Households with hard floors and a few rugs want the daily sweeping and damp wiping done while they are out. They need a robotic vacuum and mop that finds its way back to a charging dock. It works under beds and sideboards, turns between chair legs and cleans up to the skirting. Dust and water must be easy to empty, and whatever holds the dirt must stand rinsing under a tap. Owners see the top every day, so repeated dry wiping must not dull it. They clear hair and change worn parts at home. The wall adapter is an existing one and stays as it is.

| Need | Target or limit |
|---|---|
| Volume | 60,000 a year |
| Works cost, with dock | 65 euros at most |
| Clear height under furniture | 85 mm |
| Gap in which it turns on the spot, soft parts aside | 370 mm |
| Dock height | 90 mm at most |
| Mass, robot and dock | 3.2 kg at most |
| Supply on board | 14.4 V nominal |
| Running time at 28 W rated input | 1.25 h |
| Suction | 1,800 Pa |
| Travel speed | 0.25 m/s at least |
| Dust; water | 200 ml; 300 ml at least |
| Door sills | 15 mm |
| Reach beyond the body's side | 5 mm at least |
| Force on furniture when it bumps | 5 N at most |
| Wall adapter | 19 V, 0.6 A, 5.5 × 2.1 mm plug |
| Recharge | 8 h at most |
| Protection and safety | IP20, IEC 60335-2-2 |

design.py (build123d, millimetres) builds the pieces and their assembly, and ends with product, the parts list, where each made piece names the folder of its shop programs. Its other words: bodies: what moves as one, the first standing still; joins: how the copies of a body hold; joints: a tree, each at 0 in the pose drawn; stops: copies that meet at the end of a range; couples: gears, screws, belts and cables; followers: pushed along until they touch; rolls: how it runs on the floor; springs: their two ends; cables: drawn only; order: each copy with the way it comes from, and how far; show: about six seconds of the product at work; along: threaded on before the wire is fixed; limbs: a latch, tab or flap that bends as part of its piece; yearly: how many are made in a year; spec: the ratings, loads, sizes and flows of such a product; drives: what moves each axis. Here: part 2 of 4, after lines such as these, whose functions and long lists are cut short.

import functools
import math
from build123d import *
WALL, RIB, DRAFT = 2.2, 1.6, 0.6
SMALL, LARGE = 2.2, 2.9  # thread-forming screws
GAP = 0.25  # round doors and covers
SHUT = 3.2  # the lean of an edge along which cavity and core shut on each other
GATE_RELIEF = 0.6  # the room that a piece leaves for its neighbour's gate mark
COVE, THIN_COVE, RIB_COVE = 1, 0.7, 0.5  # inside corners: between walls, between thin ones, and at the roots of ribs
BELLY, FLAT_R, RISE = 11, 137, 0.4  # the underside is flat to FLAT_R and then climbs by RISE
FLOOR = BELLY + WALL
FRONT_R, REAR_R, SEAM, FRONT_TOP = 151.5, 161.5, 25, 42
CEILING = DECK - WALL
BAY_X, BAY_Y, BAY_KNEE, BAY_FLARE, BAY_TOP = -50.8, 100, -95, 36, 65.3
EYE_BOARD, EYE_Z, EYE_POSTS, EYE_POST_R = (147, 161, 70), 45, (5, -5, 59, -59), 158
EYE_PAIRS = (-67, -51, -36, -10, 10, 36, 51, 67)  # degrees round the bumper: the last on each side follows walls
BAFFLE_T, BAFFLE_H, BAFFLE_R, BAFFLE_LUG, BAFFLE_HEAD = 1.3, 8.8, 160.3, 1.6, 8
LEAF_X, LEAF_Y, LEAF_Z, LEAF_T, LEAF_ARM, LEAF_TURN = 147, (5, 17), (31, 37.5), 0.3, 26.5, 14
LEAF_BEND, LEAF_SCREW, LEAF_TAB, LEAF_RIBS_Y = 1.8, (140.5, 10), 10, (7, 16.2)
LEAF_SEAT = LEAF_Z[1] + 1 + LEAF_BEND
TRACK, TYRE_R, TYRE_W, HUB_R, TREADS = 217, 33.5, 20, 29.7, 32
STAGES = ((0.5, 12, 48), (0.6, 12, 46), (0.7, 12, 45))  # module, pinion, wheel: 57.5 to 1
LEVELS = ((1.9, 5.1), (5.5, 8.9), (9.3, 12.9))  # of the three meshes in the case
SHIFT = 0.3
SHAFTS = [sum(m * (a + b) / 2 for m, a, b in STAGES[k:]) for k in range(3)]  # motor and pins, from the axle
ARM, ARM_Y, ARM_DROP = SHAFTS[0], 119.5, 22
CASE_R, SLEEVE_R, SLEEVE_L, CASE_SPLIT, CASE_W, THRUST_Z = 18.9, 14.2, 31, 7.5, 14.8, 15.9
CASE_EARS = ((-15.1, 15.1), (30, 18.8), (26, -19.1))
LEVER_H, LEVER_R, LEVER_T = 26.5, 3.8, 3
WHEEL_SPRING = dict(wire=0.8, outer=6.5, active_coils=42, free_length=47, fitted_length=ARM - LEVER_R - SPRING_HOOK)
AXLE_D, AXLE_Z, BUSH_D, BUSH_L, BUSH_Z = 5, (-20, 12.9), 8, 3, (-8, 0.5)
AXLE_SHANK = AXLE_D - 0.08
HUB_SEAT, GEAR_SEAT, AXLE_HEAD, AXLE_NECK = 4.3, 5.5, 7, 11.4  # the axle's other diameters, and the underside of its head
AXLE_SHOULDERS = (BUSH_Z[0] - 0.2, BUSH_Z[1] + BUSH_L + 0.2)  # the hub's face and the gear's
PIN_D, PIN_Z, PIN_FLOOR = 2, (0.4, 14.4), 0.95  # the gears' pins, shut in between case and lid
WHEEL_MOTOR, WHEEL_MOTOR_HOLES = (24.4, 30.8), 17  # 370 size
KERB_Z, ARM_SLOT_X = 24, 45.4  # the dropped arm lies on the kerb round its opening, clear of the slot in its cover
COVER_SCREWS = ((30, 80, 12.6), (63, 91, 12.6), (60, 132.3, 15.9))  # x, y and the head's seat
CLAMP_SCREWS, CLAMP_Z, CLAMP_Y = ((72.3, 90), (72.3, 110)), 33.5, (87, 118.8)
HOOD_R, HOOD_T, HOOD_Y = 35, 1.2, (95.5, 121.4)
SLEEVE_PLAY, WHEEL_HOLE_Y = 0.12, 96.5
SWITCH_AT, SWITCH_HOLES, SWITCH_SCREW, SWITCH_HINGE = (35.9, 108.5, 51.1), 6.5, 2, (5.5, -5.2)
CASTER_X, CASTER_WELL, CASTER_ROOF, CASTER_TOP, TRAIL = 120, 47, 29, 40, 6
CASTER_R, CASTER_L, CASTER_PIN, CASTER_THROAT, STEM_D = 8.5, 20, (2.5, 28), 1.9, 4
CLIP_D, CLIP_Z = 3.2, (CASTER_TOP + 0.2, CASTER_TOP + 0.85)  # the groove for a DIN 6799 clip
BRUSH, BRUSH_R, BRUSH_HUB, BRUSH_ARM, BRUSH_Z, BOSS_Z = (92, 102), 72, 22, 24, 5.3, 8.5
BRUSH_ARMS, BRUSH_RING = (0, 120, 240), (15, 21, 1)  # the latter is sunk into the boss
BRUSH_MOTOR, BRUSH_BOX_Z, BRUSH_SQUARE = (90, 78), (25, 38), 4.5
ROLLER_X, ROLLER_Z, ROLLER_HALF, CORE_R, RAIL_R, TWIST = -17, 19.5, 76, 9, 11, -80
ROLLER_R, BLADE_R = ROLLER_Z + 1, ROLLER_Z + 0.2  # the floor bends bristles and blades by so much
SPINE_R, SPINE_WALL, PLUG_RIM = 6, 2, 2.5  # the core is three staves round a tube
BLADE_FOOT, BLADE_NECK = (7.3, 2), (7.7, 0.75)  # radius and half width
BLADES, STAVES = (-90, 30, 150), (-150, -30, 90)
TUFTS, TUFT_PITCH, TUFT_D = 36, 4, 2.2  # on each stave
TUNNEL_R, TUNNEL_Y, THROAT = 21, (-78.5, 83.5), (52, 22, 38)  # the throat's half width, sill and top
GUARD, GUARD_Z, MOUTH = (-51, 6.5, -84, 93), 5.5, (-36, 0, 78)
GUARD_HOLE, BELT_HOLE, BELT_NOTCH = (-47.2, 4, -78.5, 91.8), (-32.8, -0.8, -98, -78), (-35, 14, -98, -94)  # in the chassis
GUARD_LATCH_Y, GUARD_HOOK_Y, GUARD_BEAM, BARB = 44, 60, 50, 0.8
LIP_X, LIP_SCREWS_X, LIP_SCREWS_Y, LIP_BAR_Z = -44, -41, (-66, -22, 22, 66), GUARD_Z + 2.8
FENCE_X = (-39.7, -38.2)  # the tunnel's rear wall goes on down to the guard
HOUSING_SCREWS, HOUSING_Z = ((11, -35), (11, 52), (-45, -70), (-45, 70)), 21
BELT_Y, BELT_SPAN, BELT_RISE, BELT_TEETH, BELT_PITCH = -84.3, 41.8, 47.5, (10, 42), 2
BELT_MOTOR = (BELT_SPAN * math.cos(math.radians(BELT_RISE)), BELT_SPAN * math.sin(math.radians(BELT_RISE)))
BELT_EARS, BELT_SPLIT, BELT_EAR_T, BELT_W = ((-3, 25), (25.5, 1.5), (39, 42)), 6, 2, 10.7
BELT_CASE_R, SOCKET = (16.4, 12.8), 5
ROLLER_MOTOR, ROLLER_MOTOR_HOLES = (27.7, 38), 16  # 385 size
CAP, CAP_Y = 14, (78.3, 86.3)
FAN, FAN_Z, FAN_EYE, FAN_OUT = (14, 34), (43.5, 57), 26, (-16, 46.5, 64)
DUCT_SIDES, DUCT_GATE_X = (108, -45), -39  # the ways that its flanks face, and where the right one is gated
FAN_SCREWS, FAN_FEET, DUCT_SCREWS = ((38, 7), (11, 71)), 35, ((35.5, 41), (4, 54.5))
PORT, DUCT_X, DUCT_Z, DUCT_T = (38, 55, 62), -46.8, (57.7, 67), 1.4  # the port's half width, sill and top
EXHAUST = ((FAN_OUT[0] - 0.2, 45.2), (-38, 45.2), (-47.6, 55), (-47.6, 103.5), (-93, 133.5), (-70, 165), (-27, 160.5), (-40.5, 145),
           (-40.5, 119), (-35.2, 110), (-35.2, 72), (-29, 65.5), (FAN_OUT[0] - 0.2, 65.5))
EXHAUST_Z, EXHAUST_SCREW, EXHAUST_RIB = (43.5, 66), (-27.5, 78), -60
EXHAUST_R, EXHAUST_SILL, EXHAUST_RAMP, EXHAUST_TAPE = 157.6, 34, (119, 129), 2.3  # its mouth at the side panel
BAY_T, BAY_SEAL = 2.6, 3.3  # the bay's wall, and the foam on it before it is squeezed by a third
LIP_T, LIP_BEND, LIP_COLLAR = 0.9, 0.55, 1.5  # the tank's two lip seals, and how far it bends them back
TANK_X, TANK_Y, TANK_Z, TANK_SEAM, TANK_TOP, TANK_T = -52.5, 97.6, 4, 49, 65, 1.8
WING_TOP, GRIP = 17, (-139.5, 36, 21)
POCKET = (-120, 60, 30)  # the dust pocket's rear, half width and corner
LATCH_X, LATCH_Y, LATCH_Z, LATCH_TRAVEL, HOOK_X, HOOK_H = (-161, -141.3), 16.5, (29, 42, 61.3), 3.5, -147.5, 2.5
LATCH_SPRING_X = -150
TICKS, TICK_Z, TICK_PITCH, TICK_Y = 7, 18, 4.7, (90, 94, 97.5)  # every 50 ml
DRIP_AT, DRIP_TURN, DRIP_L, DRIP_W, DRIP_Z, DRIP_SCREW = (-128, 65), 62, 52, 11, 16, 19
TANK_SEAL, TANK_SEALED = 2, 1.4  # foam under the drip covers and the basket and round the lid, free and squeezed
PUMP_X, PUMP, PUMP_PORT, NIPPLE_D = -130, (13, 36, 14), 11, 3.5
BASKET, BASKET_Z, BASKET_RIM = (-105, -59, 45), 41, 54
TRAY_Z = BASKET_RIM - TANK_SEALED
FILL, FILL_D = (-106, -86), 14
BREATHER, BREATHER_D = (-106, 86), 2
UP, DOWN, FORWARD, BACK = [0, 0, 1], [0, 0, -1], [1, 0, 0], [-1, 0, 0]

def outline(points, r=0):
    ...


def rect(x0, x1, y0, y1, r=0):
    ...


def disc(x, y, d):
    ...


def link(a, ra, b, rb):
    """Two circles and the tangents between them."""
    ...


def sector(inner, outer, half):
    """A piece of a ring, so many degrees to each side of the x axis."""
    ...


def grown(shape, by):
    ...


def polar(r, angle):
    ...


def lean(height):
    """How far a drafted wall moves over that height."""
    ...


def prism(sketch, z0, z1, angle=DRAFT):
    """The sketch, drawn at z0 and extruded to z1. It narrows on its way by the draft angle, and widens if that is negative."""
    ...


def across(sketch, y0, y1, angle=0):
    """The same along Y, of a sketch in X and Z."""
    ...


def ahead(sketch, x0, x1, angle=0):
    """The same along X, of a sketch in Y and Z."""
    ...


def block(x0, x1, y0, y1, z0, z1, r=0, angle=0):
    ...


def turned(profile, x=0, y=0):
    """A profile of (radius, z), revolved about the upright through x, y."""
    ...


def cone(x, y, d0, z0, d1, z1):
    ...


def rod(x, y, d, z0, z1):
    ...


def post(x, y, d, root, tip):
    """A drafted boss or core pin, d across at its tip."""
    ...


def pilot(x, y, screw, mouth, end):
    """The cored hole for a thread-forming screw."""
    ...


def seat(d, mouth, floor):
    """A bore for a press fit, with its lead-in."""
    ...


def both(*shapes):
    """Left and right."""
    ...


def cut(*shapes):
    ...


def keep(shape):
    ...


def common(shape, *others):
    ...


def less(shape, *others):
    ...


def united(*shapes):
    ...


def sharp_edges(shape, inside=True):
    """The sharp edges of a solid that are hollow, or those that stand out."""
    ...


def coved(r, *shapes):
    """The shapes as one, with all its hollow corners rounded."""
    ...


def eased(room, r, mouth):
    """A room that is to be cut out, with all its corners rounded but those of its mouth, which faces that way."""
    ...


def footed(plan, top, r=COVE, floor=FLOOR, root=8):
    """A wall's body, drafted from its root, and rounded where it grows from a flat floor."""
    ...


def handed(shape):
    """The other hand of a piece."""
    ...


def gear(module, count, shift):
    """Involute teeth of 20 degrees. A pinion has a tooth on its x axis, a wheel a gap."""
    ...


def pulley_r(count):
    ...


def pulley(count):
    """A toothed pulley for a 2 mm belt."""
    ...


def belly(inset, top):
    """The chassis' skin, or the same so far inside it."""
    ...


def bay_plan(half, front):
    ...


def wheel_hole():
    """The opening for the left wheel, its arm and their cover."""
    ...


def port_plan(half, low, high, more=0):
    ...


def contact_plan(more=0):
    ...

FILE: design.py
def make_eye_baffle():
    """A black comb on the bumper's board."""
    inner, half = EYE_BOARD[0], BAFFLE_T / 2
    with BuildPart() as part:
        with BuildSketch() as comb:
            add(sector(inner, inner + BAFFLE_T, EYE_PAIRS[-1] + 1))
            add([Rot(0, 0, a) * rect(inner + half, BAFFLE_R, -half, half) for a in (0, *EYE_PAIRS)])
            add(rect(BAFFLE_R - BAFFLE_T, BAFFLE_R, -BAFFLE_HEAD / 2, BAFFLE_HEAD / 2))
        add(prism(comb.sketch, 0, BAFFLE_H))
        add([Rot(0, 0, a) * prism(link((EYE_POST_R, 0), 2.5, (inner + 2, 0), 1.8), 0, BAFFLE_LUG, 0) for a in EYE_POSTS])
        cut(*(rod(*polar(EYE_POST_R, a), 2.4, -1, 3) for a in EYE_POSTS))
    return part.part


def leaf_spring():
    """The left one. Its tab is screwed to the chassis, and its arm presses the bumper forward."""
    (y0, y1), (z0, z1), middle = LEAF_Y, LEAF_Z, LEAF_X + LEAF_T / 2
    with BuildPart() as part:
        with BuildSketch(Plane.XY.offset(z0)):
            with BuildLine():
                FilletPolyline((middle, y0), (middle, y1 + 1), Vector(middle, y1 + 1) + Vector(*polar(LEAF_ARM, 90 - LEAF_TURN)), radius=2 * LEAF_BEND + LEAF_T / 2)
            trace(line_width=LEAF_T)
        extrude(amount=z1 - z0)
        with BuildSketch(Plane.XZ.offset(-y0)):
            with BuildLine():
                FilletPolyline((middle, z1), (middle, LEAF_SEAT + LEAF_T / 2), (LEAF_X - LEAF_TAB, LEAF_SEAT + LEAF_T / 2), radius=LEAF_BEND + LEAF_T / 2)
            trace(line_width=LEAF_T)
        extrude(amount=-LEAF_TAB)
        cut(rod(*LEAF_SCREW, 2.4, z1, z1 + 5))
    return part.part


def make_left_leaf():
    return leaf_spring()


def make_right_leaf():
    return handed(leaf_spring())


# The wheel modules. Their pieces have the axle along z, outward, and the motor on +x.

def case_plan(less_by=0, nose=SLEEVE_R):
    return link((0, 0), CASE_R - less_by, (ARM, 0), nose - less_by)


def sleeve(play, z0, z1):
    """The drafted sleeve round the motor, which is the arm's journal, or its bearing."""
    return cone(ARM, 0, 2 * (SLEEVE_R - 0.1 + play + lean(z0)), z0, 2 * (SLEEVE_R - 0.1 + play + lean(z1)), z1)


def case_ears(z0, z1):
    return [prism(link((x, y), 2.8, (x + 2.9 * (x < 0), y - math.copysign(2.9 if x < 0 else 3.6, y)), 2.4), z0, z1) for x, y in CASE_EARS]


@functools.cache
def gear_case():
    bore = WHEEL_MOTOR[0] + 0.1
    with BuildPart() as part:
        add([prism(case_plan(), CASE_SPLIT, 0), *case_ears(CASE_SPLIT, 0), sleeve(0, 0, -SLEEVE_L), post(0, 0, 11.4, 0, BUSH_Z[0])])
        # the lever for the spring, its rib that works the drop switch, and the tab that lands on the kerb
        tab = outline([(-24, KERB_Z), (-19.8, KERB_Z), (-14, 17), (-4, 22), (-4, 29.5), (-17, 29.4), (-24, 26.6)])  # as it lies when dropped
        add([prism(link((ARM, LEVER_H), LEVER_R, (ARM - 2.2, 12), LEVER_R + 2.2), CASE_SPLIT, CASE_SPLIT - LEVER_T),
             block(ARM - 0.9, ARM + 1.5, 13, LEVER_H - 2, CASE_SPLIT - LEVER_T, 0.1, angle=DRAFT),
             prism(Pos(ARM, 0) * Rot(0, 0, -ARM_DROP) * Pos(-ARM, -TYRE_R) * tab, CASE_SPLIT, CASE_SPLIT - LEVER_T)])
        # the gears' room, the lap and the motor's bore
        cut(eased(prism(case_plan(2), CASE_SPLIT, 1.5), THIN_COVE, UP), prism(case_plan(1), CASE_SPLIT - 1, CASE_SPLIT, -3),
            eased(post(ARM, 0, bore, -SLEEVE_L - 1, 0), THIN_COVE, DOWN))
        # bosses and seats for the bushes and the pins, and the screws' holes
        add([post(0, 0, 11, 1, BUSH_Z[1] + BUSH_L), post(SHAFTS[1], 0, 4.5, 1, LEVELS[0][0] - 0.1), post(SHAFTS[2], 0, 4.5, 1, LEVELS[1][0] - 0.1),
             *(post(x, 0, 3.8, 0.2, PIN_Z[0] - PIN_FLOOR) for x in SHAFTS[1:])])
        cut(*(seat(BUSH_D - 0.05, *ends) for ends in ((BUSH_Z[0], BUSH_Z[0] + BUSH_L), (BUSH_Z[1] + BUSH_L, BUSH_Z[1]))),
            post(0, 0, 6.6, BUSH_Z[0], BUSH_Z[1] + 1), rod(ARM, 0, 6.5, -1, 2), rod(ARM, LEVER_H, 2.6, 0, 9),
            *(rod(ARM, side * WHEEL_MOTOR_HOLES / 2, 3.2, -1, 2) for side in (1, -1)),
            *(rod(x, 0, PIN_D - 0.03, PIN_Z[0], 6) for x in SHAFTS[1:]), *(pilot(x, y, SMALL, CASE_SPLIT, -0.1) for x, y in CASE_EARS))
    return part.part


@functools.cache
def gear_lid():
    knee = LEVELS[1][1] + 0.5
    with BuildPart() as part:
        add([prism(case_plan(), CASE_SPLIT, knee, 0), prism(case_plan(1.05), CASE_SPLIT - 0.9, CASE_SPLIT, 0), *case_ears(CASE_SPLIT, CASE_SPLIT + 2.9)])
        loft([Pos(0, 0, knee) * case_plan(), Pos(0, 0, CASE_W) * case_plan(0.2, 7)], ruled=True)
        loft([Pos(0, 0, knee - 0.4) * case_plan(2), Pos(0, 0, CASE_W - 1.5) * case_plan(2.1, 8.4)], ruled=True, mode=Mode.SUBTRACT)
        cut(prism(case_plan(2), 0, knee - 0.4, 0))
        add([post(SHAFTS[1], 0, 4.5, CASE_W - 1, LEVELS[1][1] + 0.2), post(SHAFTS[2], 0, 4.5, CASE_W - 1, LEVELS[2][1] + 0.15),
             *(post(x, 0, 3.8, CASE_W - 0.2, PIN_Z[1] + PIN_FLOOR) for x in SHAFTS[1:]), post(ARM, 0, 12, CASE_W - 0.2, THRUST_Z)])
        chamfer(part.edges().filter_by(GeomType.CIRCLE).sort_by_distance((SHAFTS[1], 0, LEVELS[1][1]))[0], GATE_RELIEF)  # the first gear's gate mark runs under it
        cut(*(Pos(x, 0) * seat(PIN_D - 0.03, z, PIN_Z[1] + 0.05) for x, z in zip(SHAFTS[1:], (LEVELS[1][1] + 0.2, LEVELS[2][1] + 0.15))),
            *(rod(x, y, 2.5, 0, 12) for x, y in CASE_EARS))
    return part.part


def make_right_gear_case():
    return gear_case()


def make_left_gear_case():
    return handed(gear_case())


def make_right_gear_lid():
    return gear_lid()


def make_left_gear_lid():
    return handed(gear_lid())


def make_motor_pinion():
    with BuildPart() as part:
        extrude(Pos(0, 0, LEVELS[0][0]) * gear(*STAGES[0][:2], SHIFT), amount=LEVELS[0][1] - LEVELS[0][0] + 0.3, dir=(0, 0, 1))
        cut(rod(0, 0, 1.94, 0, 9))
    return part.part


def webbed_wheel(stage, hub):
    """A stage's large wheel, cored to a web between hub and rim."""
    (module, _, count), (low, high) = STAGES[stage], LEVELS[stage]
    rim = module * (count / 2 - 1.55) - 1.5
    with BuildPart() as part:
        add(prism(gear(module, count, -SHIFT), low, high, 0))
        cut(*(turned([(hub, z), (rim, z), (rim - 0.2, z + way * 0.85), (hub + 0.2, z + way * 0.85)]) for z, way in ((low, 1), (high, -1))))
    return part.part


def cluster_gear(stage):
    with BuildPart() as part:
        add(webbed_wheel(stage, 5.3 if stage else 4.6))
        add(prism(gear(*STAGES[stage + 1][:2], SHIFT), LEVELS[stage][1], LEVELS[stage + 1][1], 0))
        cut(post(0, 0, 2.1, LEVELS[stage][0] - 0.1, LEVELS[stage + 1][1] + 0.1))
    return part.part


def make_first_gear():
    return cluster_gear(0)


def make_second_gear():
    return cluster_gear(1)


def make_axle_gear():
    with BuildPart() as part:
        add([webbed_wheel(2, 5.3), post(0, 0, 9, LEVELS[2][0], AXLE_SHOULDERS[1])])
        cut(rod(0, 0, GEAR_SEAT - 0.06, 0, 15), post(0, 0, GEAR_SEAT + 0.1, 0, AXLE_NECK - 5.6), rod(0, 0, AXLE_HEAD + 0.2, AXLE_NECK, 15))
    return part.part


def axle_profile():
    """The gear is pressed against the head and the hub against the shoulder. The hub's knurl passes through the bushes."""
    (z0, z1), (hub_z, gear_z), (hub, shank, gear, head) = AXLE_Z, AXLE_SHOULDERS, (d / 2 for d in (HUB_SEAT, AXLE_SHANK, GEAR_SEAT, AXLE_HEAD))
    return [(0, z0), (hub - 0.4, z0), (hub, z0 + 0.6), (hub, hub_z), (shank, hub_z), (shank, gear_z + 0.2), (gear, gear_z + 0.8),
            (gear, AXLE_NECK), (head, AXLE_NECK), (head, z1 - 0.3), (head - 0.3, z1), (0, z1)]


def make_axle():  # knurled for the hub and the gear
    with BuildPart() as part:
        add(turned(axle_profile()))
    return part.part


def make_axle_bush():
    with BuildPart() as part:
        Cylinder(BUSH_D / 2 + 0.015, BUSH_L, align=(Align.CENTER, Align.CENTER, Align.MIN))
        Hole(AXLE_D / 2)
    return part.part


def rim_profile():
    half = TYRE_W / 2 - 0.5
    return [(HUB_R - 0.2, -half), (HUB_R, 0), (HUB_R - 0.2, half)]


def make_wheel_hub():
    half, face = TYRE_W / 2 - 0.5, AXLE_SHOULDERS[0] + ARM_Y - TRACK / 2
    with BuildPart() as part:
        add(turned([*rim_profile(), (HUB_R - 1.8, half), (HUB_R - 2, 1), (4.4, 1), (4.3, face), (0, face),
                    (0, -half), (4.3, -half), (4.5, -1), (HUB_R - 2, -1), (HUB_R - 1.8, -half)]))
        fillet([edge for edge in sharp_edges(part.part) if edge.radius > HUB_R / 2], COVE)
        add([Rot(0, 0, a) * block(4, HUB_R - 1, -0.7, 0.7, -0.5, -half + 1.5, angle=DRAFT) for a in range(0, 360, 60)])
        fillet(sharp_edges(part.part), RIB_COVE)
        cut(rod(0, 0, HUB_SEAT - 0.06, -20, 20), post(0, 0, HUB_SEAT + 0.02, -half - 0.1, -face))
    return part.part


def make_tyre():
    half, base = TYRE_W / 2, TYRE_R - 1.3
    with BuildPart() as part:
        add(turned([*rim_profile(), (HUB_R - 0.2, half), (TYRE_R - 0.9, half), (TYRE_R, half - 1), (TYRE_R, 0.9), (TYRE_R - 0.7, 0.5),
                    (TYRE_R - 0.7, -0.5), (TYRE_R, -0.9), (TYRE_R, 1 - half), (TYRE_R - 0.9, -half), (HUB_R - 0.2, -half)]))
        groove = outline([(base, -0.7), (TYRE_R + 1, -1.3), (TYRE_R + 1, 1.3), (base, 0.7)])
        cut(*(Rot(0, 0, 360 * (k + 0.25 * side) / TREADS) * prism(groove, 0.2 * side, (half + 1) * side, 0) for k in range(TREADS) for side in (1, -1)))
    return part.part


def coil(sizes):
    with BuildPart() as part:
        with BuildSketch():
            Circle(sizes["outer"] / 2)
            Circle(sizes["outer"] / 2 - sizes["wire"], mode=Mode.SUBTRACT)
        extrude(amount=sizes["fitted_length"])
    return part.part


def make_wheel_spring():
    return coil(WHEEL_SPRING)


@functools.cache
def wheel_cover():
    """The left one: a piece of the belly, with the cradles that the arm swings in."""
    with BuildPart() as part:
        add(less(belly(0, SEAM), belly(WALL, 30)))
        keep(prism(grown(wheel_hole(), -GAP), 8, 22, 0))
        cut(prism(outline([(-50, WHEEL_HOLE_Y - 0.2), (39, WHEEL_HOLE_Y - 0.2), (39, 119), (ARM_SLOT_X, 119), (ARM_SLOT_X, 150), (-50, 150)]), 0, 30, 0))
        for y in (CLAMP_Y[0] + 10, CLAMP_Y[1] - 3):  # cradles
            add(less(block(40.5, 64.2, y - 1, y + 1, FLOOR - 1, 26, angle=DRAFT), axle(1) * sleeve(SLEEVE_PLAY, 0, -SLEEVE_L)))
        add(block(ARM + 0.2, ARM + 0.2 + RIB, 76, 127, FLOOR - 0.5, FLOOR + 3.4, angle=DRAFT))  # ties the cradles together
        add([common(rod(x, y, 7, z - 0.6, z + 2), prism(grown(wheel_hole(), -GAP), 8, 22, 0), belly(0.3, SEAM)) for x, y, z in COVER_SCREWS])
        cut(*(rod(x, y, d, 8, top) for x, y, z in COVER_SCREWS for d, top in ((4.6, z), (2.5, z + 3))))
    return part.part


def make_left_wheel_cover():
    return wheel_cover()


def make_right_wheel_cover():
    return handed(wheel_cover())


def hood(r):
    """The arch over the left tyre, as a solid of that radius. Its front is narrower, to clear the gear case."""
    plan = outline([(-40, HOOD_Y[0]), (45, HOOD_Y[0]), (45, CLAMP_Y[1] - 0.4), (23, CLAMP_Y[1] - 0.4), (23, HOOD_Y[1]), (-40, HOOD_Y[1])])
    return common(united(across(disc(0, TYRE_R, 2 * r), 90, 130), block(30, 41, 90, 130, 30, CLAMP_Z + 6)), prism(plan, CLAMP_Z, 75))


def switch_screws():
    x, y, z = SWITCH_AT
    return [(x, y + side * SWITCH_HOLES / 2, z) for side in (1, -1)]


@functools.cache
def wheel_housing():
    """The left one: the hood over the tyre and the upper half of the arm's bearing, with the arm's upper stop and the drop switch's bosses."""
    (y0, y1), r = CLAMP_Y, SLEEVE_R
    with BuildPart() as part:
        add(common(across(disc(ARM, TYRE_R, 2 * r + 4.4), y0, y1), block(30, 80, y0, y1, CLAMP_Z, 55, angle=DRAFT)))
        # two ribs stiffen the arch against the spring, and the outer one props it on the deck
        web = outline([(34.5, CLAMP_Z), (75.4, CLAMP_Z), (75.3, CLAMP_Z + 2.5), (66, 50), (59, 52), (44, 52), (37.5, 44)])
        prop = outline([(50.5, 50), (59, 50), (58.5, CEILING), (51, CEILING)])
        add([common(across(side, y0, y1), block(30, 80, y - 1, y + 1, CLAMP_Z, CEILING - 0.1, angle=DRAFT))
             for side, y in ((web, 100), (web, 114.5), (prop, 114.5))])
        fillet([edge for edge in sharp_edges(part.part) if edge.length > r], THIN_COVE)
        add([hood(HOOD_R + HOOD_T), *(post(x, y, 4.6, CLAMP_Z + 4, z) for x, y, z in switch_screws())])
        cut(eased(common(across(disc(0, TYRE_R, 2 * HOOD_R), 90, 135), block(-40, 40, HOOD_Y[0] + HOOD_T, 130, CLAMP_Z - 1, 75, angle=DRAFT)), THIN_COVE, DOWN))
        # the flange for its screws, and the rib that stands on the gear case, right over the axle
        stop = common(block(-7, 7, ARM_Y - 0.3, HOOD_Y[1] - 0.4, CEILING, 50, angle=DRAFT), hood(HOOD_R + HOOD_T / 2))
        add([block(ARM + r + 1, 75.7, y0 + 0.1, y1 - 2.8, CLAMP_Z, CLAMP_Z + 2.2), less(stop, across(Pos(0, TYRE_R) * case_plan(0.05), 110, 130))])
        # the bore has the sleeve's taper, and a lip that the sleeve's end runs against
        lip = block(30, 80, y0 - 1, ARM_Y - SLEEVE_L - 0.2, TYRE_R + WHEEL_MOTOR[0] / 2 + 0.3, 55)
        cut(less(axle(1) * sleeve(SLEEVE_PLAY, 0, -SLEEVE_L - 2), lip), *(rod(x, y, 3.2, 30, 37) for x, y in CLAMP_SCREWS),
            *(pilot(x, y, SWITCH_SCREW, z, z - 9) for x, y, z in switch_screws()))
    return part.part


def make_left_wheel_housing():
    return wheel_housing()


def make_right_wheel_housing():
    return handed(wheel_housing())


# The caster, about its stem

def make_caster_fork():
    bowl = lambda t: turned([(0, 5.5 + t), (13 - 0.3 * t, 5.5 + t), (17.5 - 0.6 * t, 7.6 + 0.8 * t),
                             (20.4 - 0.9 * t, 11.2 + 0.4 * t), (21.6 - t, 15.5), (21.8 - t, 24 + t), (0, 24 + t)])
    well = lambda t: block(-TRAIL - CASTER_R - 1 - t, -TRAIL + CASTER_R + 1 + t, -CASTER_L / 2 - 0.6 - t,
                           CASTER_L / 2 + 0.6 + t, 4, 2 * CASTER_R + 1.2 + t, 3 + t, DRAFT)
    with BuildPart() as part:
        add(bowl(0))
        cut(less(bowl(1.7), well(1.7), post(0, 0, 8, 18, 30), block(-TRAIL - 2.5, -TRAIL + 2.5, -25, 25, 4, CASTER_R + 2.8, angle=DRAFT)), well(0))
        add(cone(0, 0, 8.2, 23, 8, CASTER_ROOF - 1.5))
        # the roller's pin snaps into two open slots, and is pulled out with it to clear hair
        half, throat = CASTER_PIN[1] / 2 + 0.3, CASTER_THROAT / 2
        mouth = outline([(-throat - 0.8, 4), (throat + 0.8, 4), (throat, CASTER_R - 1.2), (throat, CASTER_R), (-throat, CASTER_R), (-throat, CASTER_R - 1.2)])
        cut(rod(0, 0, STEM_D - 0.06, 15, 30), *(across(Pos(-TRAIL, 0) * shape, -half, half) for shape in (disc(0, CASTER_R, CASTER_PIN[0] - 0.1), mouth)))
    return part.part


def make_caster_roller():
    half, bore = CASTER_L / 2, CASTER_PIN[0] / 2 + 0.1
    with BuildPart() as part:
        with BuildSketch(Plane.XZ):
            with BuildLine():
                ThreePointArc((CASTER_R - 2, half - 0.4), (CASTER_R, 0), (CASTER_R - 2, 0.4 - half))
                side = [(CASTER_R - 2, 0.4 - half), (4.9, 0.4 - half), (4.7, -1), (3.1, -1), (2.9, -half), (bore + lean(half), -half)]
                Polyline(*side, (bore, 0), *((r, -z) for r, z in side[::-1]))
            make_face()
        revolve(axis=Axis.Z)
    return part.part


def caster_pin_profile():
    r, half = CASTER_PIN[0] / 2, CASTER_PIN[1] / 2
    return [(0, -half), (r - 0.3, -half), (r, 0.4 - half), (r, half - 0.4), (r - 0.3, half), (0, half)]


def make_caster_pin():
    with BuildPart() as part:
        add(turned(caster_pin_profile()))
    return part.part


def stem_profile():
    r, collar = STEM_D / 2, CASTER_ROOF - 1.5
    return [(0, 19), (r - 0.4, 19), (r, 19.5), (r, collar), (3.6, collar), (3.6, CASTER_ROOF),
            (r, CASTER_ROOF), (r, CASTER_TOP + 2.2), (r - 0.3, CASTER_TOP + 2.6), (0, CASTER_TOP + 2.6)]


def make_caster_stem():
    with BuildPart() as part:
        add(turned(stem_profile()))
        cut(less(rod(0, 0, 6, *CLIP_Z), rod(0, 0, CLIP_D, 0, 50)))
    return part.part


# The side brushes, about their shafts

def make_brush_hub():
    low, high = BRUSH_Z - 2.3, BRUSH_Z + 2.3
    with BuildPart() as part:
        add(turned([(0, low), (BRUSH_HUB / 2 - 1.2, low), (BRUSH_HUB / 2, low + 1.2), (BRUSH_HUB / 2, high),
                    (BRUSH_HUB / 2 - 2, high), (BRUSH_HUB / 2 - 2.1, low + 2), (4.7, low + 2), (4.6, 11), (0, 11)]))
        add([Rot(0, 0, a) * ahead(rect(-3, 3, low + 0.2, high - 0.2, 1.2), BRUSH_HUB / 2 - 1.5, BRUSH_ARM) for a in BRUSH_ARMS])
        cut(block(*(side * (BRUSH_SQUARE - 0.25) / 2 for side in (-1, 1, -1, 1)), low + 2, 12),
            *(Rot(0, 0, a) * ahead(disc(0, BRUSH_Z, 2.6), 12, 30) for a in BRUSH_ARMS))
    return part.part


def make_tuft():
    """A bundle of nylon bristles that fans out toward the floor."""
    with BuildPart() as part:
        add(ahead(disc(0, BRUSH_Z, 2.6), 12, BRUSH_ARM + 2))
        for k in range(-2, 3):
            root, tip = Vector(BRUSH_ARM + 1, 0.34 * k, BRUSH_Z + 0.25 * (-1) ** k), Vector(BRUSH_R, 1.6 * k, 0.7 + 0.3 * (k % 2))
            add(Plane(root, z_dir=tip - root) * cone(0, 0, 0.9, 0, 1.4, (tip - root).length))
    return part.part


# The roller. Its pieces have the axis along z, toward the drive.

def make_roller_tube():
    with BuildPart() as part:
        Cylinder(SPINE_R, 2 * ROLLER_HALF)
        Hole(SPINE_R - SPINE_WALL)
    return part.part

def roller_plug(hand):
    """A spigot that is bonded into the tube, a rim that holds the staves' ends, and three keys that shut the blades' grooves."""
    bore = SPINE_R - SPINE_WALL
    with BuildPart() as part:
        add(turned([(0, 1.5), (12.4, 1.5), (12.9, 0.9), (13, -PLUG_RIM), (RAIL_R + 0.4, -PLUG_RIM), (RAIL_R + 0.1, 0), (bore - 0.04, 0), (bore - 0.04, -2.8),
                    (bore - 0.3, -7), (bore - 1.6, -7), (bore - 1.7, -0.3), (0, -0.3)]))
        add([Rot(0, 0, hand * (a + TWIST / 2)) * block(SPINE_R + 0.1, BLADE_FOOT[0] - 0.1, -1.6, 1.6, 0.1, 0.2 - PLUG_RIM) for a in BLADES])
    return part.part


def make_drive_plug():
    half = SOCKET / 2 - 0.1
    with BuildPart() as part:
        add([roller_plug(1), block(-half, half, -half, half, 1, -BELT_Y - ROLLER_HALF + 1.5, 0.6, DRAFT)])
        cut(post(0, 0, 2, -1, 8), *(post(*polar((SPINE_R + CORE_R) / 2, a + TWIST / 2), 3.6, -0.1, 0.5) for a in STAVES))  # these take the staves' gate marks
    return part.part


def make_idle_plug():
    with BuildPart() as part:
        add([roller_plug(-1), turned([(0, 1), (2.7, 1), (2.7, 2.5), (2.02, 2.5), (2.02, 5.4), (1.8, 6.8), (0, 6.8)])])
        cut(post(0, 0, 1.6, -1, 2))
    return part.part


def chevron(section, length=ROLLER_HALF):
    """A section about the roller's axis, swept in a V from the middle to both ends."""
    with BuildPart() as part:
        add(Solid.extrude_linear_with_rotation((Rot(0, 0, -TWIST / 2) * section).face(), (0, 0, 0), (0, 0, length), TWIST * length / ROLLER_HALF))
        mirror(about=Plane.XY)
    return part.part


def on_circle(r, y):
    return math.sqrt(r * r - y * y), y


def make_roller_blade():
    """Its T-shaped foot lies on the tube, under the rails of two staves."""
    side = [on_circle(SPINE_R, BLADE_FOOT[1]), BLADE_FOOT, BLADE_NECK, (RAIL_R, BLADE_NECK[1]), (BLADE_R, 0.55)]
    with BuildSketch() as section:
        with BuildLine():
            Polyline(*((x, -y) for x, y in side), *side[::-1])
            ThreePointArc(side[0], (SPINE_R, 0), (side[0][0], -side[0][1]))
        make_face()
    return chevron(section.sketch, ROLLER_HALF - PLUG_RIM - 0.1)


def beside_blade(points, side):
    """Points that are given about a blade, on that edge of a stave."""
    return [tuple(Vector(x, -side * y).rotate(Axis.Z, side * (BLADES[0] - STAVES[0])))[:2] for x, y in points]


def stave_blank():
    """A third of the core, with a rail and a rebate along each edge."""
    bore = SPINE_R + 0.02
    edge = [on_circle(bore, BLADE_FOOT[1]), BLADE_FOOT, BLADE_NECK, (RAIL_R, BLADE_NECK[1]), (RAIL_R - 0.4, 2.2), on_circle(CORE_R, 3.4)]
    left, right = beside_blade(edge, 1), beside_blade(edge, -1)
    with BuildSketch() as section:
        with BuildLine():
            Polyline(*right)
            ThreePointArc(right[-1], (CORE_R, 0), left[-1])
            Polyline(*left[::-1])
            ThreePointArc(left[0], (bore, 0), right[0])
        make_face()
    return chevron(section.sketch)


def tuft_places():
    """Along a stave, each with its z axis outward."""
    return [Pos(0, 0, z) * Rot(0, 0, TWIST * (abs(z) / ROLLER_HALF - 0.5)) * Rot(0, 90, 0) for k in range(TUFTS) for z in [(k - (TUFTS - 1) / 2) * TUFT_PITCH]]


def make_roller_stave():
    with BuildPart() as part:
        add(stave_blank())
        cut(*(place * rod(0, 0, TUFT_D, SPINE_R - 1, CORE_R + 1) for place in tuft_places()))
    return part.part


def make_roller_tuft():
    """Filaments folded round a staple, which the tufting machine drives into a drilled hole."""
    return turned([(0, SPINE_R), (TUFT_D / 2 + 0.045, SPINE_R), (TUFT_D / 2 + 0.045, CORE_R), (1.9, ROLLER_R - 0.1), (0, ROLLER_R)])


def make_roller_cap():
    length = CAP_Y[1] - CAP_Y[0]
    with BuildPart() as part:
        add(block(-CAP / 2, CAP / 2, -CAP / 2, CAP / 2, 0, length, 3.5, DRAFT))
        cut(rod(0, 0, 8.95, 1.3, 4.2), cone(0, 0, 9.2, 0, 8.95, 1.3), post(0, 0, 7.4, 4, length - 1.5))
    return part.part


def tunnel(more, y0, y1):
    """The room round the roller, or the housing's skin so far outside it."""
    r = TUNNEL_R + more
    with BuildSketch() as section:
        add(link((ROLLER_X, ROLLER_Z), r, (ROLLER_X, -20), r + 0.6))
    return common(across(section.sketch, y0 - 5, y1 + 5), block(-60, 30, y0, y1, FLOOR - (more == 0), 50, angle=DRAFT))


def throat(more, front):
    return ahead(port_plan(*THROAT, more), BAY_X + BAY_T + 2 - (more == 0), front, -1 if more else 1)


def housing_lug(x, y):
    return link((x, y), 3.3, (ROLLER_X + math.copysign(TUNNEL_R, x), y), 4.5)


def cap_slot():
    """The seat of the roller's cap, open downward."""
    return block(ROLLER_X - CAP / 2 - 0.1, ROLLER_X + CAP / 2 + 0.1, TUNNEL_Y[1] - 2, TUNNEL_Y[1] + 4, ROLLER_Z + CAP / 2, 5, angle=-SHUT)


def hook_slots():
    return both(block(0, 10, GUARD_HOOK_Y - 4.6, GUARD_HOOK_Y + 4.6, FLOOR + 2.9, 10, angle=-SHUT))


def make_brush_housing():
    y0, y1 = TUNNEL_Y
    ears = [(ROLLER_X + x, ROLLER_Z + z) for x, z in BELT_EARS[:2]]
    with BuildPart() as part:
        add([tunnel(2, y0 - 2, y1 + 2), throat(1.8, ROLLER_X)])
        fillet(sharp_edges(part.part).sort_by(SortBy.LENGTH)[-1], THIN_COVE)  # the throat's root
        add(post(*EXHAUST_SCREW, 5, 38, EXHAUST_Z[0]))
        # lugs for its own screws, and ears with bosses for the belt drive
        add([prism(housing_lug(x, y), HOUSING_Z, HOUSING_Z + 2.2, 0) for x, y in HOUSING_SCREWS])
        plate = block(-60, 30, y0 - 2, y0 + 1, FLOOR, 50, angle=DRAFT)
        add([common(across(link(ears[0], 3.4, (ears[0][0], 36), 7), -90, -70), plate), common(across(link(ears[1], 3.4, (7, FLOOR), 6), -90, -70), plate)])
        add([across(disc(x, z, 5.2), y0 - 1, BELT_Y, DRAFT) for x, z in ears])
        cut(eased(tunnel(0, y0, y1), COVE, DOWN), throat(0, ROLLER_X))
        # slots for the socket, the roller's cap and the guard's hooks, and the screws' holes
        cut(across(link((ROLLER_X, ROLLER_Z), 5, (ROLLER_X, 0), 5.4), y0 - 4, y0 + 2), cap_slot(), *hook_slots(),
            *(rod(x, y, 3.2, HOUSING_Z - 1, HOUSING_Z + 3) for x, y in HOUSING_SCREWS),
            *(across(disc(x, z, 0.82 * SMALL), BELT_Y, y0 - 0.2, DRAFT) for x, z in ears), pilot(*EXHAUST_SCREW, SMALL, EXHAUST_Z[0], 37))
    return part.part


def belt_plan(less_by=0):
    return link((0, 0), BELT_CASE_R[0] - less_by, BELT_MOTOR, BELT_CASE_R[1] - less_by)


def belt_ears(z0, z1):
    axis = Vector(*BELT_MOTOR).normalized()
    inward = lambda at: (axis * min(at.dot(axis), BELT_SPAN) - at).normalized()
    return [prism(link(at, 2.8, tuple(Vector(*at) + inward(Vector(*at)) * 5)[:2], 3), z0, z1) for at in BELT_EARS]


def roller_motor_screws():
    return [tuple(Vector(*BELT_MOTOR) + Vector(*polar(ROLLER_MOTOR_HOLES / 2, BELT_RISE + a)))[:2] for a in (90, -90)]


def make_belt_case():
    with BuildPart() as part:
        add([coved(THIN_COVE, prism(belt_plan(), BELT_SPLIT, 0), post(0, 0, 18.2, 0, -3.6)), *belt_ears(BELT_SPLIT, 0)])
        cut(eased(prism(belt_plan(1.7), BELT_SPLIT, 1.6), THIN_COVE, UP))
        cut(rod(0, 0, 14.95, -2.5, 0.4), cone(0, 0, 14.95, 0.4, 15.2, 1.6), rod(0, 0, 13.4, -4, 0),
            rod(*BELT_MOTOR, 10.1, -1, 2), *(rod(x, y, 2.7, -1, 2) for x, y in roller_motor_screws()),
            *(post(x, y, 2.4, BELT_SPLIT + 0.1, -0.1) for x, y in BELT_EARS[:2]), pilot(*BELT_EARS[2], SMALL, BELT_SPLIT, -0.1))
    return part.part


def make_belt_lid():
    with BuildPart() as part:
        add([prism(belt_plan(), BELT_SPLIT, BELT_W), *belt_ears(BELT_SPLIT, BELT_SPLIT + BELT_EAR_T), post(0, 0, 10, BELT_W - 1, 12.8)])
        cut(eased(prism(belt_plan(1.7), BELT_SPLIT, BELT_W - 1.6), THIN_COVE, DOWN),
            rod(0, 0, 6.95, 8, 11.8), rod(0, 0, 5.4, 8, 13), *(rod(x, y, 2.5, 0, 12) for x, y in BELT_EARS))
    return part.part


def make_roller_pulley():
    r = pulley_r(BELT_TEETH[1])
    with BuildPart() as part:
        add(turned([(0, -3), (4.8, -3), (5.02, -1.4), (5.02, 1.5), (5.7, 1.5), (6.5, 2.1), (r + 1, 2.1), (r + 1, 3.1), (0, 3.1)]))
        add(prism(pulley(BELT_TEETH[1]), 3.1, 7.8, 0))
        cut(eased(turned([(4, 4), (r - 2.4, 4), (r - 2.2, 7.8), (3.8, 7.8)]), THIN_COVE, UP))
        add(turned([(0, 7), (2.1, 7), (2.1, 8.8), (1.52, 8.8), (1.52, 11.5), (1.3, 11.9), (0, 11.9)]))
        cut(block(-SOCKET / 2 - 0.1, SOCKET / 2 + 0.1, -SOCKET / 2 - 0.1, SOCKET / 2 + 0.1, -3, 5.8, 0.5, DRAFT))
    return part.part


def make_motor_pulley():
    with BuildPart() as part:
        add([prism(pulley(BELT_TEETH[0]), 2.6, 7.7, 0), rod(0, 0, 8.4, 7.7, 8.6)])
        cut(rod(0, 0, 2.24, 0, 10))
    return part.part


def make_belt():
    big, small = pulley_r(BELT_TEETH[1]), pulley_r(BELT_TEETH[0])
    with BuildPart() as part:
        add(prism(link((0, 0), big + 0.8, BELT_MOTOR, small + 0.8), 3.4, 7.4, 0))
        cut(prism(link((0, 0), big, BELT_MOTOR, small), 3, 8, 0))
    return part.part


def latch_notches():
    """The thumbs' ways to the guard's latches. Their sides lean"""
    y, front = GUARD_LATCH_Y, GUARD_HOLE[0] + 0.2
    return both(common(block(-90, front, y - 15, y + 15, GUARD_Z - 1, BELLY, angle=-DRAFT), block(-80, 0, y - 12.8, y + 12.8, GUARD_Z - 1, BELLY, angle=-SHUT)))


def make_brush_guard():
    (x0, x1, y0, y1), top = GUARD, GUARD_Z + 2
    rear, front = GUARD_HOLE[:2]
    with BuildPart() as part:
        add(block(x0, x1, y0, y1, BELLY, GUARD_Z, 2, DRAFT))
        chamfer(part.faces().sort_by(Axis.Z)[0].edges(), 1.2)
        cut(eased(block(x0 + 1.7, x1 - 1.7, y0 + 1.7, y1 - 1.7, BELLY, top, 1, DRAFT), THIN_COVE, UP),
            block(*MOUTH[:2], -MOUTH[2], MOUTH[2], 0, 12, 1), across(disc(ROLLER_X, ROLLER_Z, 19.4), y0 - 1, y0 + 4))
        # the front bar is a ramp between the two end rails
        add(across(outline([(MOUTH[1] + 2, top - 0.1), (x1 - 1.2, top - 0.1), (x1 - 1.2, top + 1)]), -MOUTH[2], MOUTH[2]))
        cut(across(outline([(MOUTH[1] + 1, GUARD_Z), (x1 + 1, GUARD_Z), (x1 + 1, GUARD_Z + 1.7)]), -MOUTH[2], MOUTH[2]))
        # two latches at the rear, each a beam between two slots, with a thumb lip between two barbs
        y, half = GUARD_LATCH_Y, GUARD_BEAM / 2
        cut(*latch_notches(),
            *both(block(rear - 0.8, rear + 0.2, y - half, y + half, GUARD_Z, top), block(rear + 1.5, rear + 3, y - half, y + half, GUARD_Z, top)))
        barb = outline([(rear + 0.6, FLOOR + 0.1), (rear - BARB, FLOOR + 0.1), (rear - BARB, FLOOR + 0.5), (rear + 0.6, FLOOR + 2.8)])
        add(both(block(rear + 0.2, rear + 1.5, y - half - RIB, y + half + RIB, top, BELLY - 0.2, angle=DRAFT),
                 block(rear + 0.2, rear + 1.5, y - 11, y + 11, top, FLOOR + 3, angle=DRAFT),
                 *(block(x0 + 1, rear + 1, a, a + RIB - 0.2, top, BELLY - 0.2, angle=DRAFT) for a in (y - half - RIB + 0.1, y + half + 0.1)),
                 block(x0 + 0.8, rear + 1, y - 6, y + 6, GUARD_Z, GUARD_Z + 1.6, 0.6),
                 across(barb, y - 10.6, y - 7), across(barb, y + 7, y + 10.6)))
        # two hooks at the front
        hook = outline([(front - 0.6, FLOOR + 0.1), (front + BARB, FLOOR + 0.1), (front + BARB, FLOOR + 0.9), (front - 0.6, FLOOR + 2.3)])
        add(both(block(front - 1.5, front - 0.2, GUARD_HOOK_Y - 4, GUARD_HOOK_Y + 4, top - 1, FLOOR + 2.5, angle=DRAFT),
                 across(hook, GUARD_HOOK_Y - 3.6, GUARD_HOOK_Y + 3.6),
                 block(front - 1, x1 - 1, GUARD_HOOK_Y - 3.9, GUARD_HOOK_Y + 3.9, top - 1, BELLY, angle=DRAFT)))
        # the wall that shuts the tunnel's end and carries the roller's cap, and the cap's stop, which ends under its gate mark
        under_cap = ROLLER_Z - CAP / 2 - 0.05
        add([footed(rect(FENCE_X[0], front - 0.4, TUNNEL_Y[1], TUNNEL_Y[1] + RIB), under_cap, RIB_COVE, top, top),
             block(*FENCE_X, MOUTH[2] - 1.2, TUNNEL_Y[1] + 1, top, under_cap, angle=DRAFT),
             footed(rect(ROLLER_X - 6, ROLLER_X + 6, CAP_Y[1] + 0.1, CAP_Y[1] + 1.9), ROLLER_Z - 1.5, RIB_COVE, top, top)])
        cut(*(rod(LIP_SCREWS_X, y, d, 0, z) for y in LIP_SCREWS_Y for d, z in ((4.7, GUARD_Z + 0.9), (2.5, 12))))
    return part.part


def make_scraper_lip():
    """The floor bends its edge by 0.2."""
    top, edge = GUARD_Z + 2, MOUTH[0]
    with BuildPart() as part:
        add(across(outline([(LIP_X, top), (edge + 0.2, top), (edge + 3, -0.2), (edge + 3.9, -0.2), (edge + 1.1, top + 1), (LIP_X, top + 1)]),
                   -MOUTH[2] + 1.5, MOUTH[2] - 1.5))
        cut(*(rod(LIP_SCREWS_X, y, 4, 0, 12) for y in LIP_SCREWS_Y))
    return part.part


def make_lip_bar():
    """Its spigots stand on the guard, so that it squeezes the lip by a fifth and no more."""
    low = LIP_BAR_Z
    with BuildPart() as part:
        add([block(LIP_X, -37.4, -MOUTH[2] + 2, MOUTH[2] - 2, low, low + 1.8, 1), *(post(LIP_SCREWS_X, y, 4.7, low + 1, low + 4.7) for y in LIP_SCREWS_Y),
             *(post(LIP_SCREWS_X, y, 3.8, low, GUARD_Z + 2) for y in LIP_SCREWS_Y),
             block(*FENCE_X, -MOUTH[2] + 2.2, MOUTH[2] - 2.2, low + 1, FLOOR - 0.3, angle=DRAFT)])
        cut(*(pilot(LIP_SCREWS_X, y, SMALL, GUARD_Z + 2, low + 4.8) for y in LIP_SCREWS_Y))
    return part.part


# The air's way

def duct_plan(inset=0):
    """A flat triangle from the suction port to the blower's eye."""
    half, r, (left, right) = PORT[0] + DUCT_T - inset, FAN_EYE / 2 + 4.5 - inset, DUCT_SIDES
    meets = lambda angle, y: (FAN[0] + (r - (y - FAN[1]) * polar(1, angle)[1]) / polar(1, angle)[0], y)
    nose = [Vector(*FAN) + Vector(*polar(r, a)) for a in (right, (left + right) / 2, left)]
    with BuildSketch() as sketch:
        with BuildLine():
            Polyline(nose[2], meets(left, half), (DUCT_X + inset, half), (DUCT_X + inset, -half), meets(right, -half), nose[0])
            ThreePointArc(*nose)
        make_face()
    return sketch.sketch


def exhaust_sides(inset):
    return grown(outline(EXHAUST), -inset) if inset else outline(EXHAUST)


def exhaust_plan(inset=0):
    """From the blower, past the wheel, and flaring out to the left side panel."""
    with BuildSketch() as sketch:
        Circle(EXHAUST_R - inset)
        add(exhaust_sides(inset), mode=Mode.INTERSECT)
    return sketch.sketch


def exhaust_floor(rise):
    """The room above the exhaust duct's floor, which drops under the panel's lowest slots."""
    low, sill = EXHAUST_Z[0] + rise, EXHAUST_SILL + rise
    return ahead(outline([(0, low), (EXHAUST_RAMP[0] + 0.4 * rise, low), (EXHAUST_RAMP[1] + 0.4 * rise, sill), (200, sill), (200, 90), (0, 90)]), -130, 30)


def duct_floor(rise):
    """The room above the duct's floor, which climbs from the port onto the blower."""
    return across(outline([(-80, PORT[1] - DUCT_T + rise), (-30, PORT[1] - DUCT_T + rise), (-20, DUCT_Z[0] + rise), (80, DUCT_Z[0] + rise), (80, 90), (-80, 90)]),
                  -80, 80)


def trough(room, rim):
    """A duct's room, rounded along its floor. The lid's tongue fills its upright corners."""
    with BuildPart() as part:
        add(room)
        fillet([edge for edge in sharp_edges(part.part, inside=False) if edge.bounding_box().max.Z < rim], THIN_COVE)
    return part.part


def make_suction_duct():
    with BuildPart() as part:
        add(common(prism(duct_plan(), 50, DUCT_Z[1]), duct_floor(0)))
        add([prism(link(at, 2.9, tuple((Vector(*at) * 2 + Vector(*FAN)) / 3)[:2], 4), DUCT_Z[0], DUCT_Z[0] + DUCT_T, 0) for at in DUCT_SCREWS])
        room = united(prism(duct_plan(DUCT_T + 0.2), 50, 70, -DRAFT), block(-60, -44, -PORT[0] + 0.2, PORT[0] - 0.2, 50, 70, angle=-DRAFT))
        cut(trough(common(room, duct_floor(DUCT_T)), DUCT_Z[1]))
        cut(rod(*FAN, FAN_EYE, 50, 60), *(rod(x, y, 2.2, 50, 60) for x, y in DUCT_SCREWS))
    return part.part


def duct_lid(plan, z):
    """A flat lid with a tongue that locates it for welding."""
    with BuildPart() as part:
        add([prism(plan(0.2), z, z + DUCT_T, 0), less(prism(plan(DUCT_T + 0.2), z - 0.8, z, 0), prism(plan(DUCT_T + 1.3), z - 1, z, 0))])
    return part.part


def make_suction_lid():
    return duct_lid(duct_plan, DUCT_Z[1])


def exhaust_room():
    return trough(common(prism(exhaust_sides(DUCT_T + 0.5), EXHAUST_SILL, EXHAUST_Z[1] + 1, -DRAFT), exhaust_floor(DUCT_T)), EXHAUST_Z[1])


def make_exhaust_duct():
    low, high = EXHAUST_Z
    with BuildPart() as part:
        add([common(prism(exhaust_plan(), EXHAUST_SILL, high), exhaust_floor(0)), prism(link(EXHAUST_SCREW, 3, (-36, EXHAUST_SCREW[1]), 4), low, low + 2, 0)])
        cut(exhaust_room(),
            ahead(rect(FAN_OUT[1] + 1, FAN_OUT[2] - 1, low + DUCT_T, FAN_Z[1] - 1.2), -19, -15), rod(*EXHAUST_SCREW, 2.5, 40, 50))
    return part.part


def make_exhaust_lid():
    return duct_lid(exhaust_plan, EXHAUST_Z[1])


def make_exhaust_tape():
    """Foam tape round the duct's mouth. The side panel squeezes it by a third."""
    low, high = EXHAUST_SILL, EXHAUST_Z[1] + DUCT_T
    band = turned([(EXHAUST_R - lean(z - low) + t, z) for t, z in ((0, low - 1.5), (EXHAUST_TAPE, low - 1.5), (EXHAUST_TAPE, high), (0, high))])
    return less(common(band, prism(exhaust_sides(-1), 30, 70, 0)), prism(exhaust_sides(DUCT_T + 0.3), low + DUCT_T, EXHAUST_Z[1] - 0.8, 0))


def gasket(outer, inner, thickness):
    with BuildPart() as part:
        with BuildSketch():
            add(outer)
            add(inner, mode=Mode.SUBTRACT)
        extrude(amount=thickness)
    return part.part


def make_blower_gasket():
    return gasket(disc(0, 0, FAN_EYE + 8), disc(0, 0, FAN_EYE), 1)


def make_inlet_gasket():
    return gasket(port_plan(*THROAT, 5), port_plan(*THROAT), BAY_SEAL)


def seal_plane(window):
    """In the middle of a window of the bay's wall, and parallel to the tank's front."""
    z = sum(window[1:]) / 2
    return Plane((BAY_X + lean(z - 8), 0, z), x_dir=(0, 1, 0), z_dir=(1, 0, lean(1)))


def lip_seal(window, foot):
    """A collar that is bonded into the window, and a thin lip that flares toward the tank, so that the suction presses it on. The tank is drafted from that foot."""
    (half, low, high), (x, _, z), slant = window, seal_plane(window).origin, LIP_T / math.sqrt(2)
    plan, tip = port_plan(half, low - z, high - z), x - TANK_X + lean(z - foot) + LIP_BEND
    section = [(-LIP_T, LIP_COLLAR), (1, LIP_COLLAR), (1, -0.6), (tip - LIP_T + slant, slant - tip), (tip - LIP_T, -tip), (-LIP_T, 0)]
    with BuildPart() as part:
        with BuildSketch(Plane.YZ):
            add(Pos(high - z, 0) * outline(section))
        sweep(path=plan.wire())
        cut(less(Rot(2 * DRAFT, 0, 0) * block(-80, 80, -20, 20, 0, 5), prism(plan, -1, 6, 0)))  # its shoulder lies on the drafted wall
    return part.part


def make_inlet_seal():
    return lip_seal(THROAT, TANK_Z)


def make_port_gasket():
    return lip_seal(PORT, TANK_SEAM)


def make_duct_gasket():
    return gasket(port_plan(PORT[0], PORT[1], DUCT_Z[1] - 0.6, 3.1), port_plan(*PORT), 3)


# The tank: water round a dust pocket, with the filters above that and the pad below

def tank_plan(inset=0, front=TANK_X):
    with BuildSketch() as sketch:
        Circle(REAR_R - inset)
        add(bay_plan(TANK_Y - inset, front - inset), mode=Mode.INTERSECT)
    return sketch.sketch


def sole_plan(inset=0):
    """The tank's floor with its wings, which the pad covers."""
    with BuildSketch() as sketch:
        Circle(REAR_R - inset)
        add(rect(-200, TANK_X - inset, -200, 200), mode=Mode.INTERSECT)
        fillet(sketch.vertices().group_by(Axis.X)[-1], 10 - inset)
    return sketch.sketch


def pocket_plan(more=0, front=TANK_X - 2.3):
    rear, half, corner = POCKET
    with BuildSketch() as sketch:
        add(rect(rear - more, front, -half - more, half + more))
        fillet(sketch.vertices().group_by(Axis.X)[0], corner + more)
    return sketch.sketch


def latch_well(more, z0, z1, angle):
    return block(-170, LATCH_X[1] + 0.3 + more, -LATCH_Y - 0.3 - more, LATCH_Y + 0.3 + more, z0, z1, angle=angle)


def drip_places():
    return [Pos(DRIP_AT[0], side * DRIP_AT[1]) * Rot(0, 0, side * DRIP_TURN) for side in (1, -1)]


def drip_plan(more=0):
    return link((-(DRIP_L - DRIP_W) / 2, 0), DRIP_W / 2 + more, ((DRIP_L - DRIP_W) / 2, 0), DRIP_W / 2 + more)


def cap_plan(inset=0):
    return tank_plan(lean(TANK_SEAM - TANK_Z) + inset, TANK_X + lean(TANK_SEAM - TANK_Z))


def tank_tongue(play):
    """The step that locates the cap on the tub for welding."""
    return less(prism(tank_plan(1.25 - play), TANK_SEAM - 1, TANK_SEAM, 0), prism(cap_plan(TANK_T + play), TANK_SEAM - 2, TANK_SEAM + 1, 0),
                latch_well(3, 40, 60, 0), block(TANK_X - 4, 0, -200, 200, 40, 60))


def grip_recess(wall=0):
    """The finger recess, or the bulge so far outside it. Its sides lean"""
    x, half, top = GRIP
    return common(block(-200, x + wall, -50, 50, TANK_Z - 1, top + wall, angle=DRAFT), block(-200, 0, -half - wall, half + wall, TANK_Z - 1, top + wall, angle=SHUT))


def make_tank_tub():
    floor, grip_z = TANK_Z + 2, GRIP[2]
    with BuildPart() as part:
        # the wings are shallow ribbed trays under the chassis
        ribs = [Rot(0, 0, side * a) * block(110, 170, -0.7, 0.7, TANK_Z, 30, angle=DRAFT) for a in (119, 128) for side in (1, -1)]
        trays = less(prism(sole_plan(1.9), floor, 20, -DRAFT), prism(tank_plan(), TANK_Z, TANK_SEAM), *ribs).solids()
        add(less(prism(sole_plan(), TANK_Z, WING_TOP), *(eased(tray, THIN_COVE, UP) for tray in trays),
                 turned([(0, BELLY - 0.5), (FLAT_R, BELLY - 0.5), (170, BELLY - 0.5 + RISE * (170 - FLAT_R)), (0, 30)])))
        add(prism(tank_plan(), TANK_Z, TANK_SEAM))
        # the water's room, the dust pocket, the latch's well and the finger recess
        room = prism(tank_plan(2.4), floor, TANK_SEAM + 1, -DRAFT)
        water = less(room, prism(pocket_plan(2.4, -40), TANK_Z, 52), latch_well(2.1, TANK_Z, 52, DRAFT), grip_recess(2))
        cut(*(eased(hollow, COVE, UP) for hollow in (water, prism(pocket_plan(), floor, 52, -DRAFT), common(room, latch_well(0, grip_z + 2, 52, -DRAFT)))),
            eased(grip_recess(), COVE, DOWN))
        cut(block(-170, -150, -LATCH_Y - 0.3, LATCH_Y + 0.3, LATCH_Z[1] - LATCH_TRAVEL, 52, angle=-DRAFT),
            ahead(port_plan(*THROAT), TANK_X + 1, TANK_X - 4), tank_tongue(0.05))
        # kerbs and bosses for the drip covers, the pump's seat and the spring's spigot
        bosses = [Pos(side * DRIP_SCREW, 0) * boss for side in (1, -1) for boss in (post(0, 0, 6.6, 0, 21), block(-2.2, 2.2, -6, 6, 0, 21, angle=DRAFT))]
        for place in drip_places():
            add(place * prism(drip_plan(), floor - 1, DRIP_Z))
            fillet([edge for edge in sharp_edges(part.part) if (edge @ 0.5 - place.position).length < DRIP_L / 2 + 1], THIN_COVE)
            *ends, trough = less(prism(drip_plan(-1.5), floor, 20, -DRAFT), *bosses).solids().sort_by(SortBy.VOLUME)
            cut(*(place * hollow for hollow in (*ends, eased(trough, THIN_COVE, UP))))
            cut(*(place * pilot(side * DRIP_SCREW, 0, SMALL, DRIP_Z, floor) for side in (1, -1)), *(place * rod(x, 0, 1.5, 0, floor + 1) for x in (-10, 0, 10)))
        add([less(Pos(PUMP_X, 0) * block(-5, 5, -PUMP[1] / 2 - 1.4, PUMP[1] / 2 + 1.4, floor - 1, floor + 2.9),
                  block(-150, -100, -PUMP[1] / 2, PUMP[1] / 2, floor, 20)), post(LATCH_SPRING_X, 0, 7, grip_z + 1, grip_z + 4.5)])
        cut(post(LATCH_SPRING_X, 0, 4, grip_z - 1, grip_z + 3))
        # the scale
        ticks = [block(-140, -120, TICK_Y[1 - k % 2], TICK_Y[2], z - 0.4, z + 0.4) for k in range(TICKS) for z in [TICK_Z + k * TICK_PITCH]]
        cut(less(united(*ticks), prism(disc(0, 0, 2 * REAR_R - 0.4), TANK_Z, TANK_SEAM)))
    return part.part


def make_tank_cap():
    under = TANK_TOP - TANK_T
    with BuildPart() as part:
        add([prism(cap_plan(), TANK_SEAM, TANK_TOP),
             *both(block(BAY_KNEE + 2, TANK_X - 3, TANK_Y - 1.5, BAY_Y, TANK_SEAM, TANK_SEAM + 2.5))])  # these ledges ride on the chassis' rails
        # the water's room, and the tray for the filters over the dust pocket
        room = prism(cap_plan(TANK_T), TANK_SEAM, under)
        cut(eased(less(room, prism(pocket_plan(2.1, -40), under, TANK_SEAM - 1), latch_well(2, under, TANK_SEAM - 1, DRAFT)), THIN_COVE, DOWN),
            eased(common(room, latch_well(0.2, TANK_SEAM, under, DRAFT)), THIN_COVE, DOWN), prism(pocket_plan(0.4, TANK_X - TANK_T), TANK_SEAM, TRAY_Z - TANK_T),
            eased(prism(pocket_plan(0, TANK_X - TANK_T), TRAY_Z, TANK_TOP, -DRAFT), THIN_COVE, UP))
        # openings for the basket, the air, the latch, its hook and the contacts
        cut(block(BASKET[0] - GAP, BASKET[1] + GAP, -BASKET[2] - GAP, BASKET[2] + GAP, 50, 56, 3),
            block(TANK_X - 3, TANK_X + 1, -PORT[0], PORT[0], PORT[1], 70, angle=-DRAFT),
            block(-170, -150, -LATCH_Y - 0.3, LATCH_Y + 0.3, LATCH_Z[2], 45, angle=-DRAFT),
            block(HOOK_X - GAP, LATCH_X[1] + GAP, -8 - GAP, 8 + GAP, 60, 70), ahead(contact_plan(), TANK_X + 1, TANK_X - 3))
        add(tank_tongue(0))
        # the filling hole, sunk so that its plug lies flush, with room for a nail beside it
        recess = link(FILL, FILL_D / 2 + 2.5, (FILL[0] + 10, FILL[1]), 4)
        add(prism(grown(recess, 1.8), under + 0.1, under - 2))
        cut(prism(recess, TANK_TOP - 2, 70, 0), rod(*FILL, FILL_D, 55, 70), rod(*BREATHER, BREATHER_D, 55, 70))
    return part.part


def lid_plan(more=0):
    """The filter lid, which stands off the tray's wall by its squeezed seal."""
    more += lean(TANK_TOP - TRAY_Z - 1.5) - TANK_SEALED
    return pocket_plan(more, TANK_X - TANK_T + more)


def make_filter_lid():
    under = TANK_TOP - TANK_T
    with BuildPart() as part:
        add([prism(lid_plan(), PORT[2], TANK_TOP, 0), block(TANK_X - 4, TANK_X - 0.2, -PORT[0], PORT[0], PORT[2], TANK_TOP)])
        cut(prism(lid_plan(-1.4), 60, under, 0))
        add([block(BASKET[0] - 1, BASKET[1] + 1, y - 0.7, y + 0.7, under + 0.1, BASKET_RIM + 1.2, angle=DRAFT) for y in (-30, 0, 30)])  # these keep the filters in the basket
        cut(*both(block(-114, -108, 10, 24, TANK_TOP - 0.7, 70, 2)))  # nail grips
    return part.part


def make_lid_seal():  # it ends at the lid's tongue, which the port gasket covers
    with BuildSketch() as outer:
        add(lid_plan(TANK_SEAL))
        fillet(outer.vertices().group_by(Axis.X)[-1], THIN_COVE + TANK_SEAL - TANK_SEALED)
    return gasket(outer.sketch, [lid_plan(), rect(TANK_X - 5, TANK_X + 5, -PORT[0], PORT[0])], TANK_TOP - PORT[2])


def basket_plan(more):
    return rect(BASKET[0] - more, BASKET[1] + more, -BASKET[2] - more, BASKET[2] + more, 3 + more)
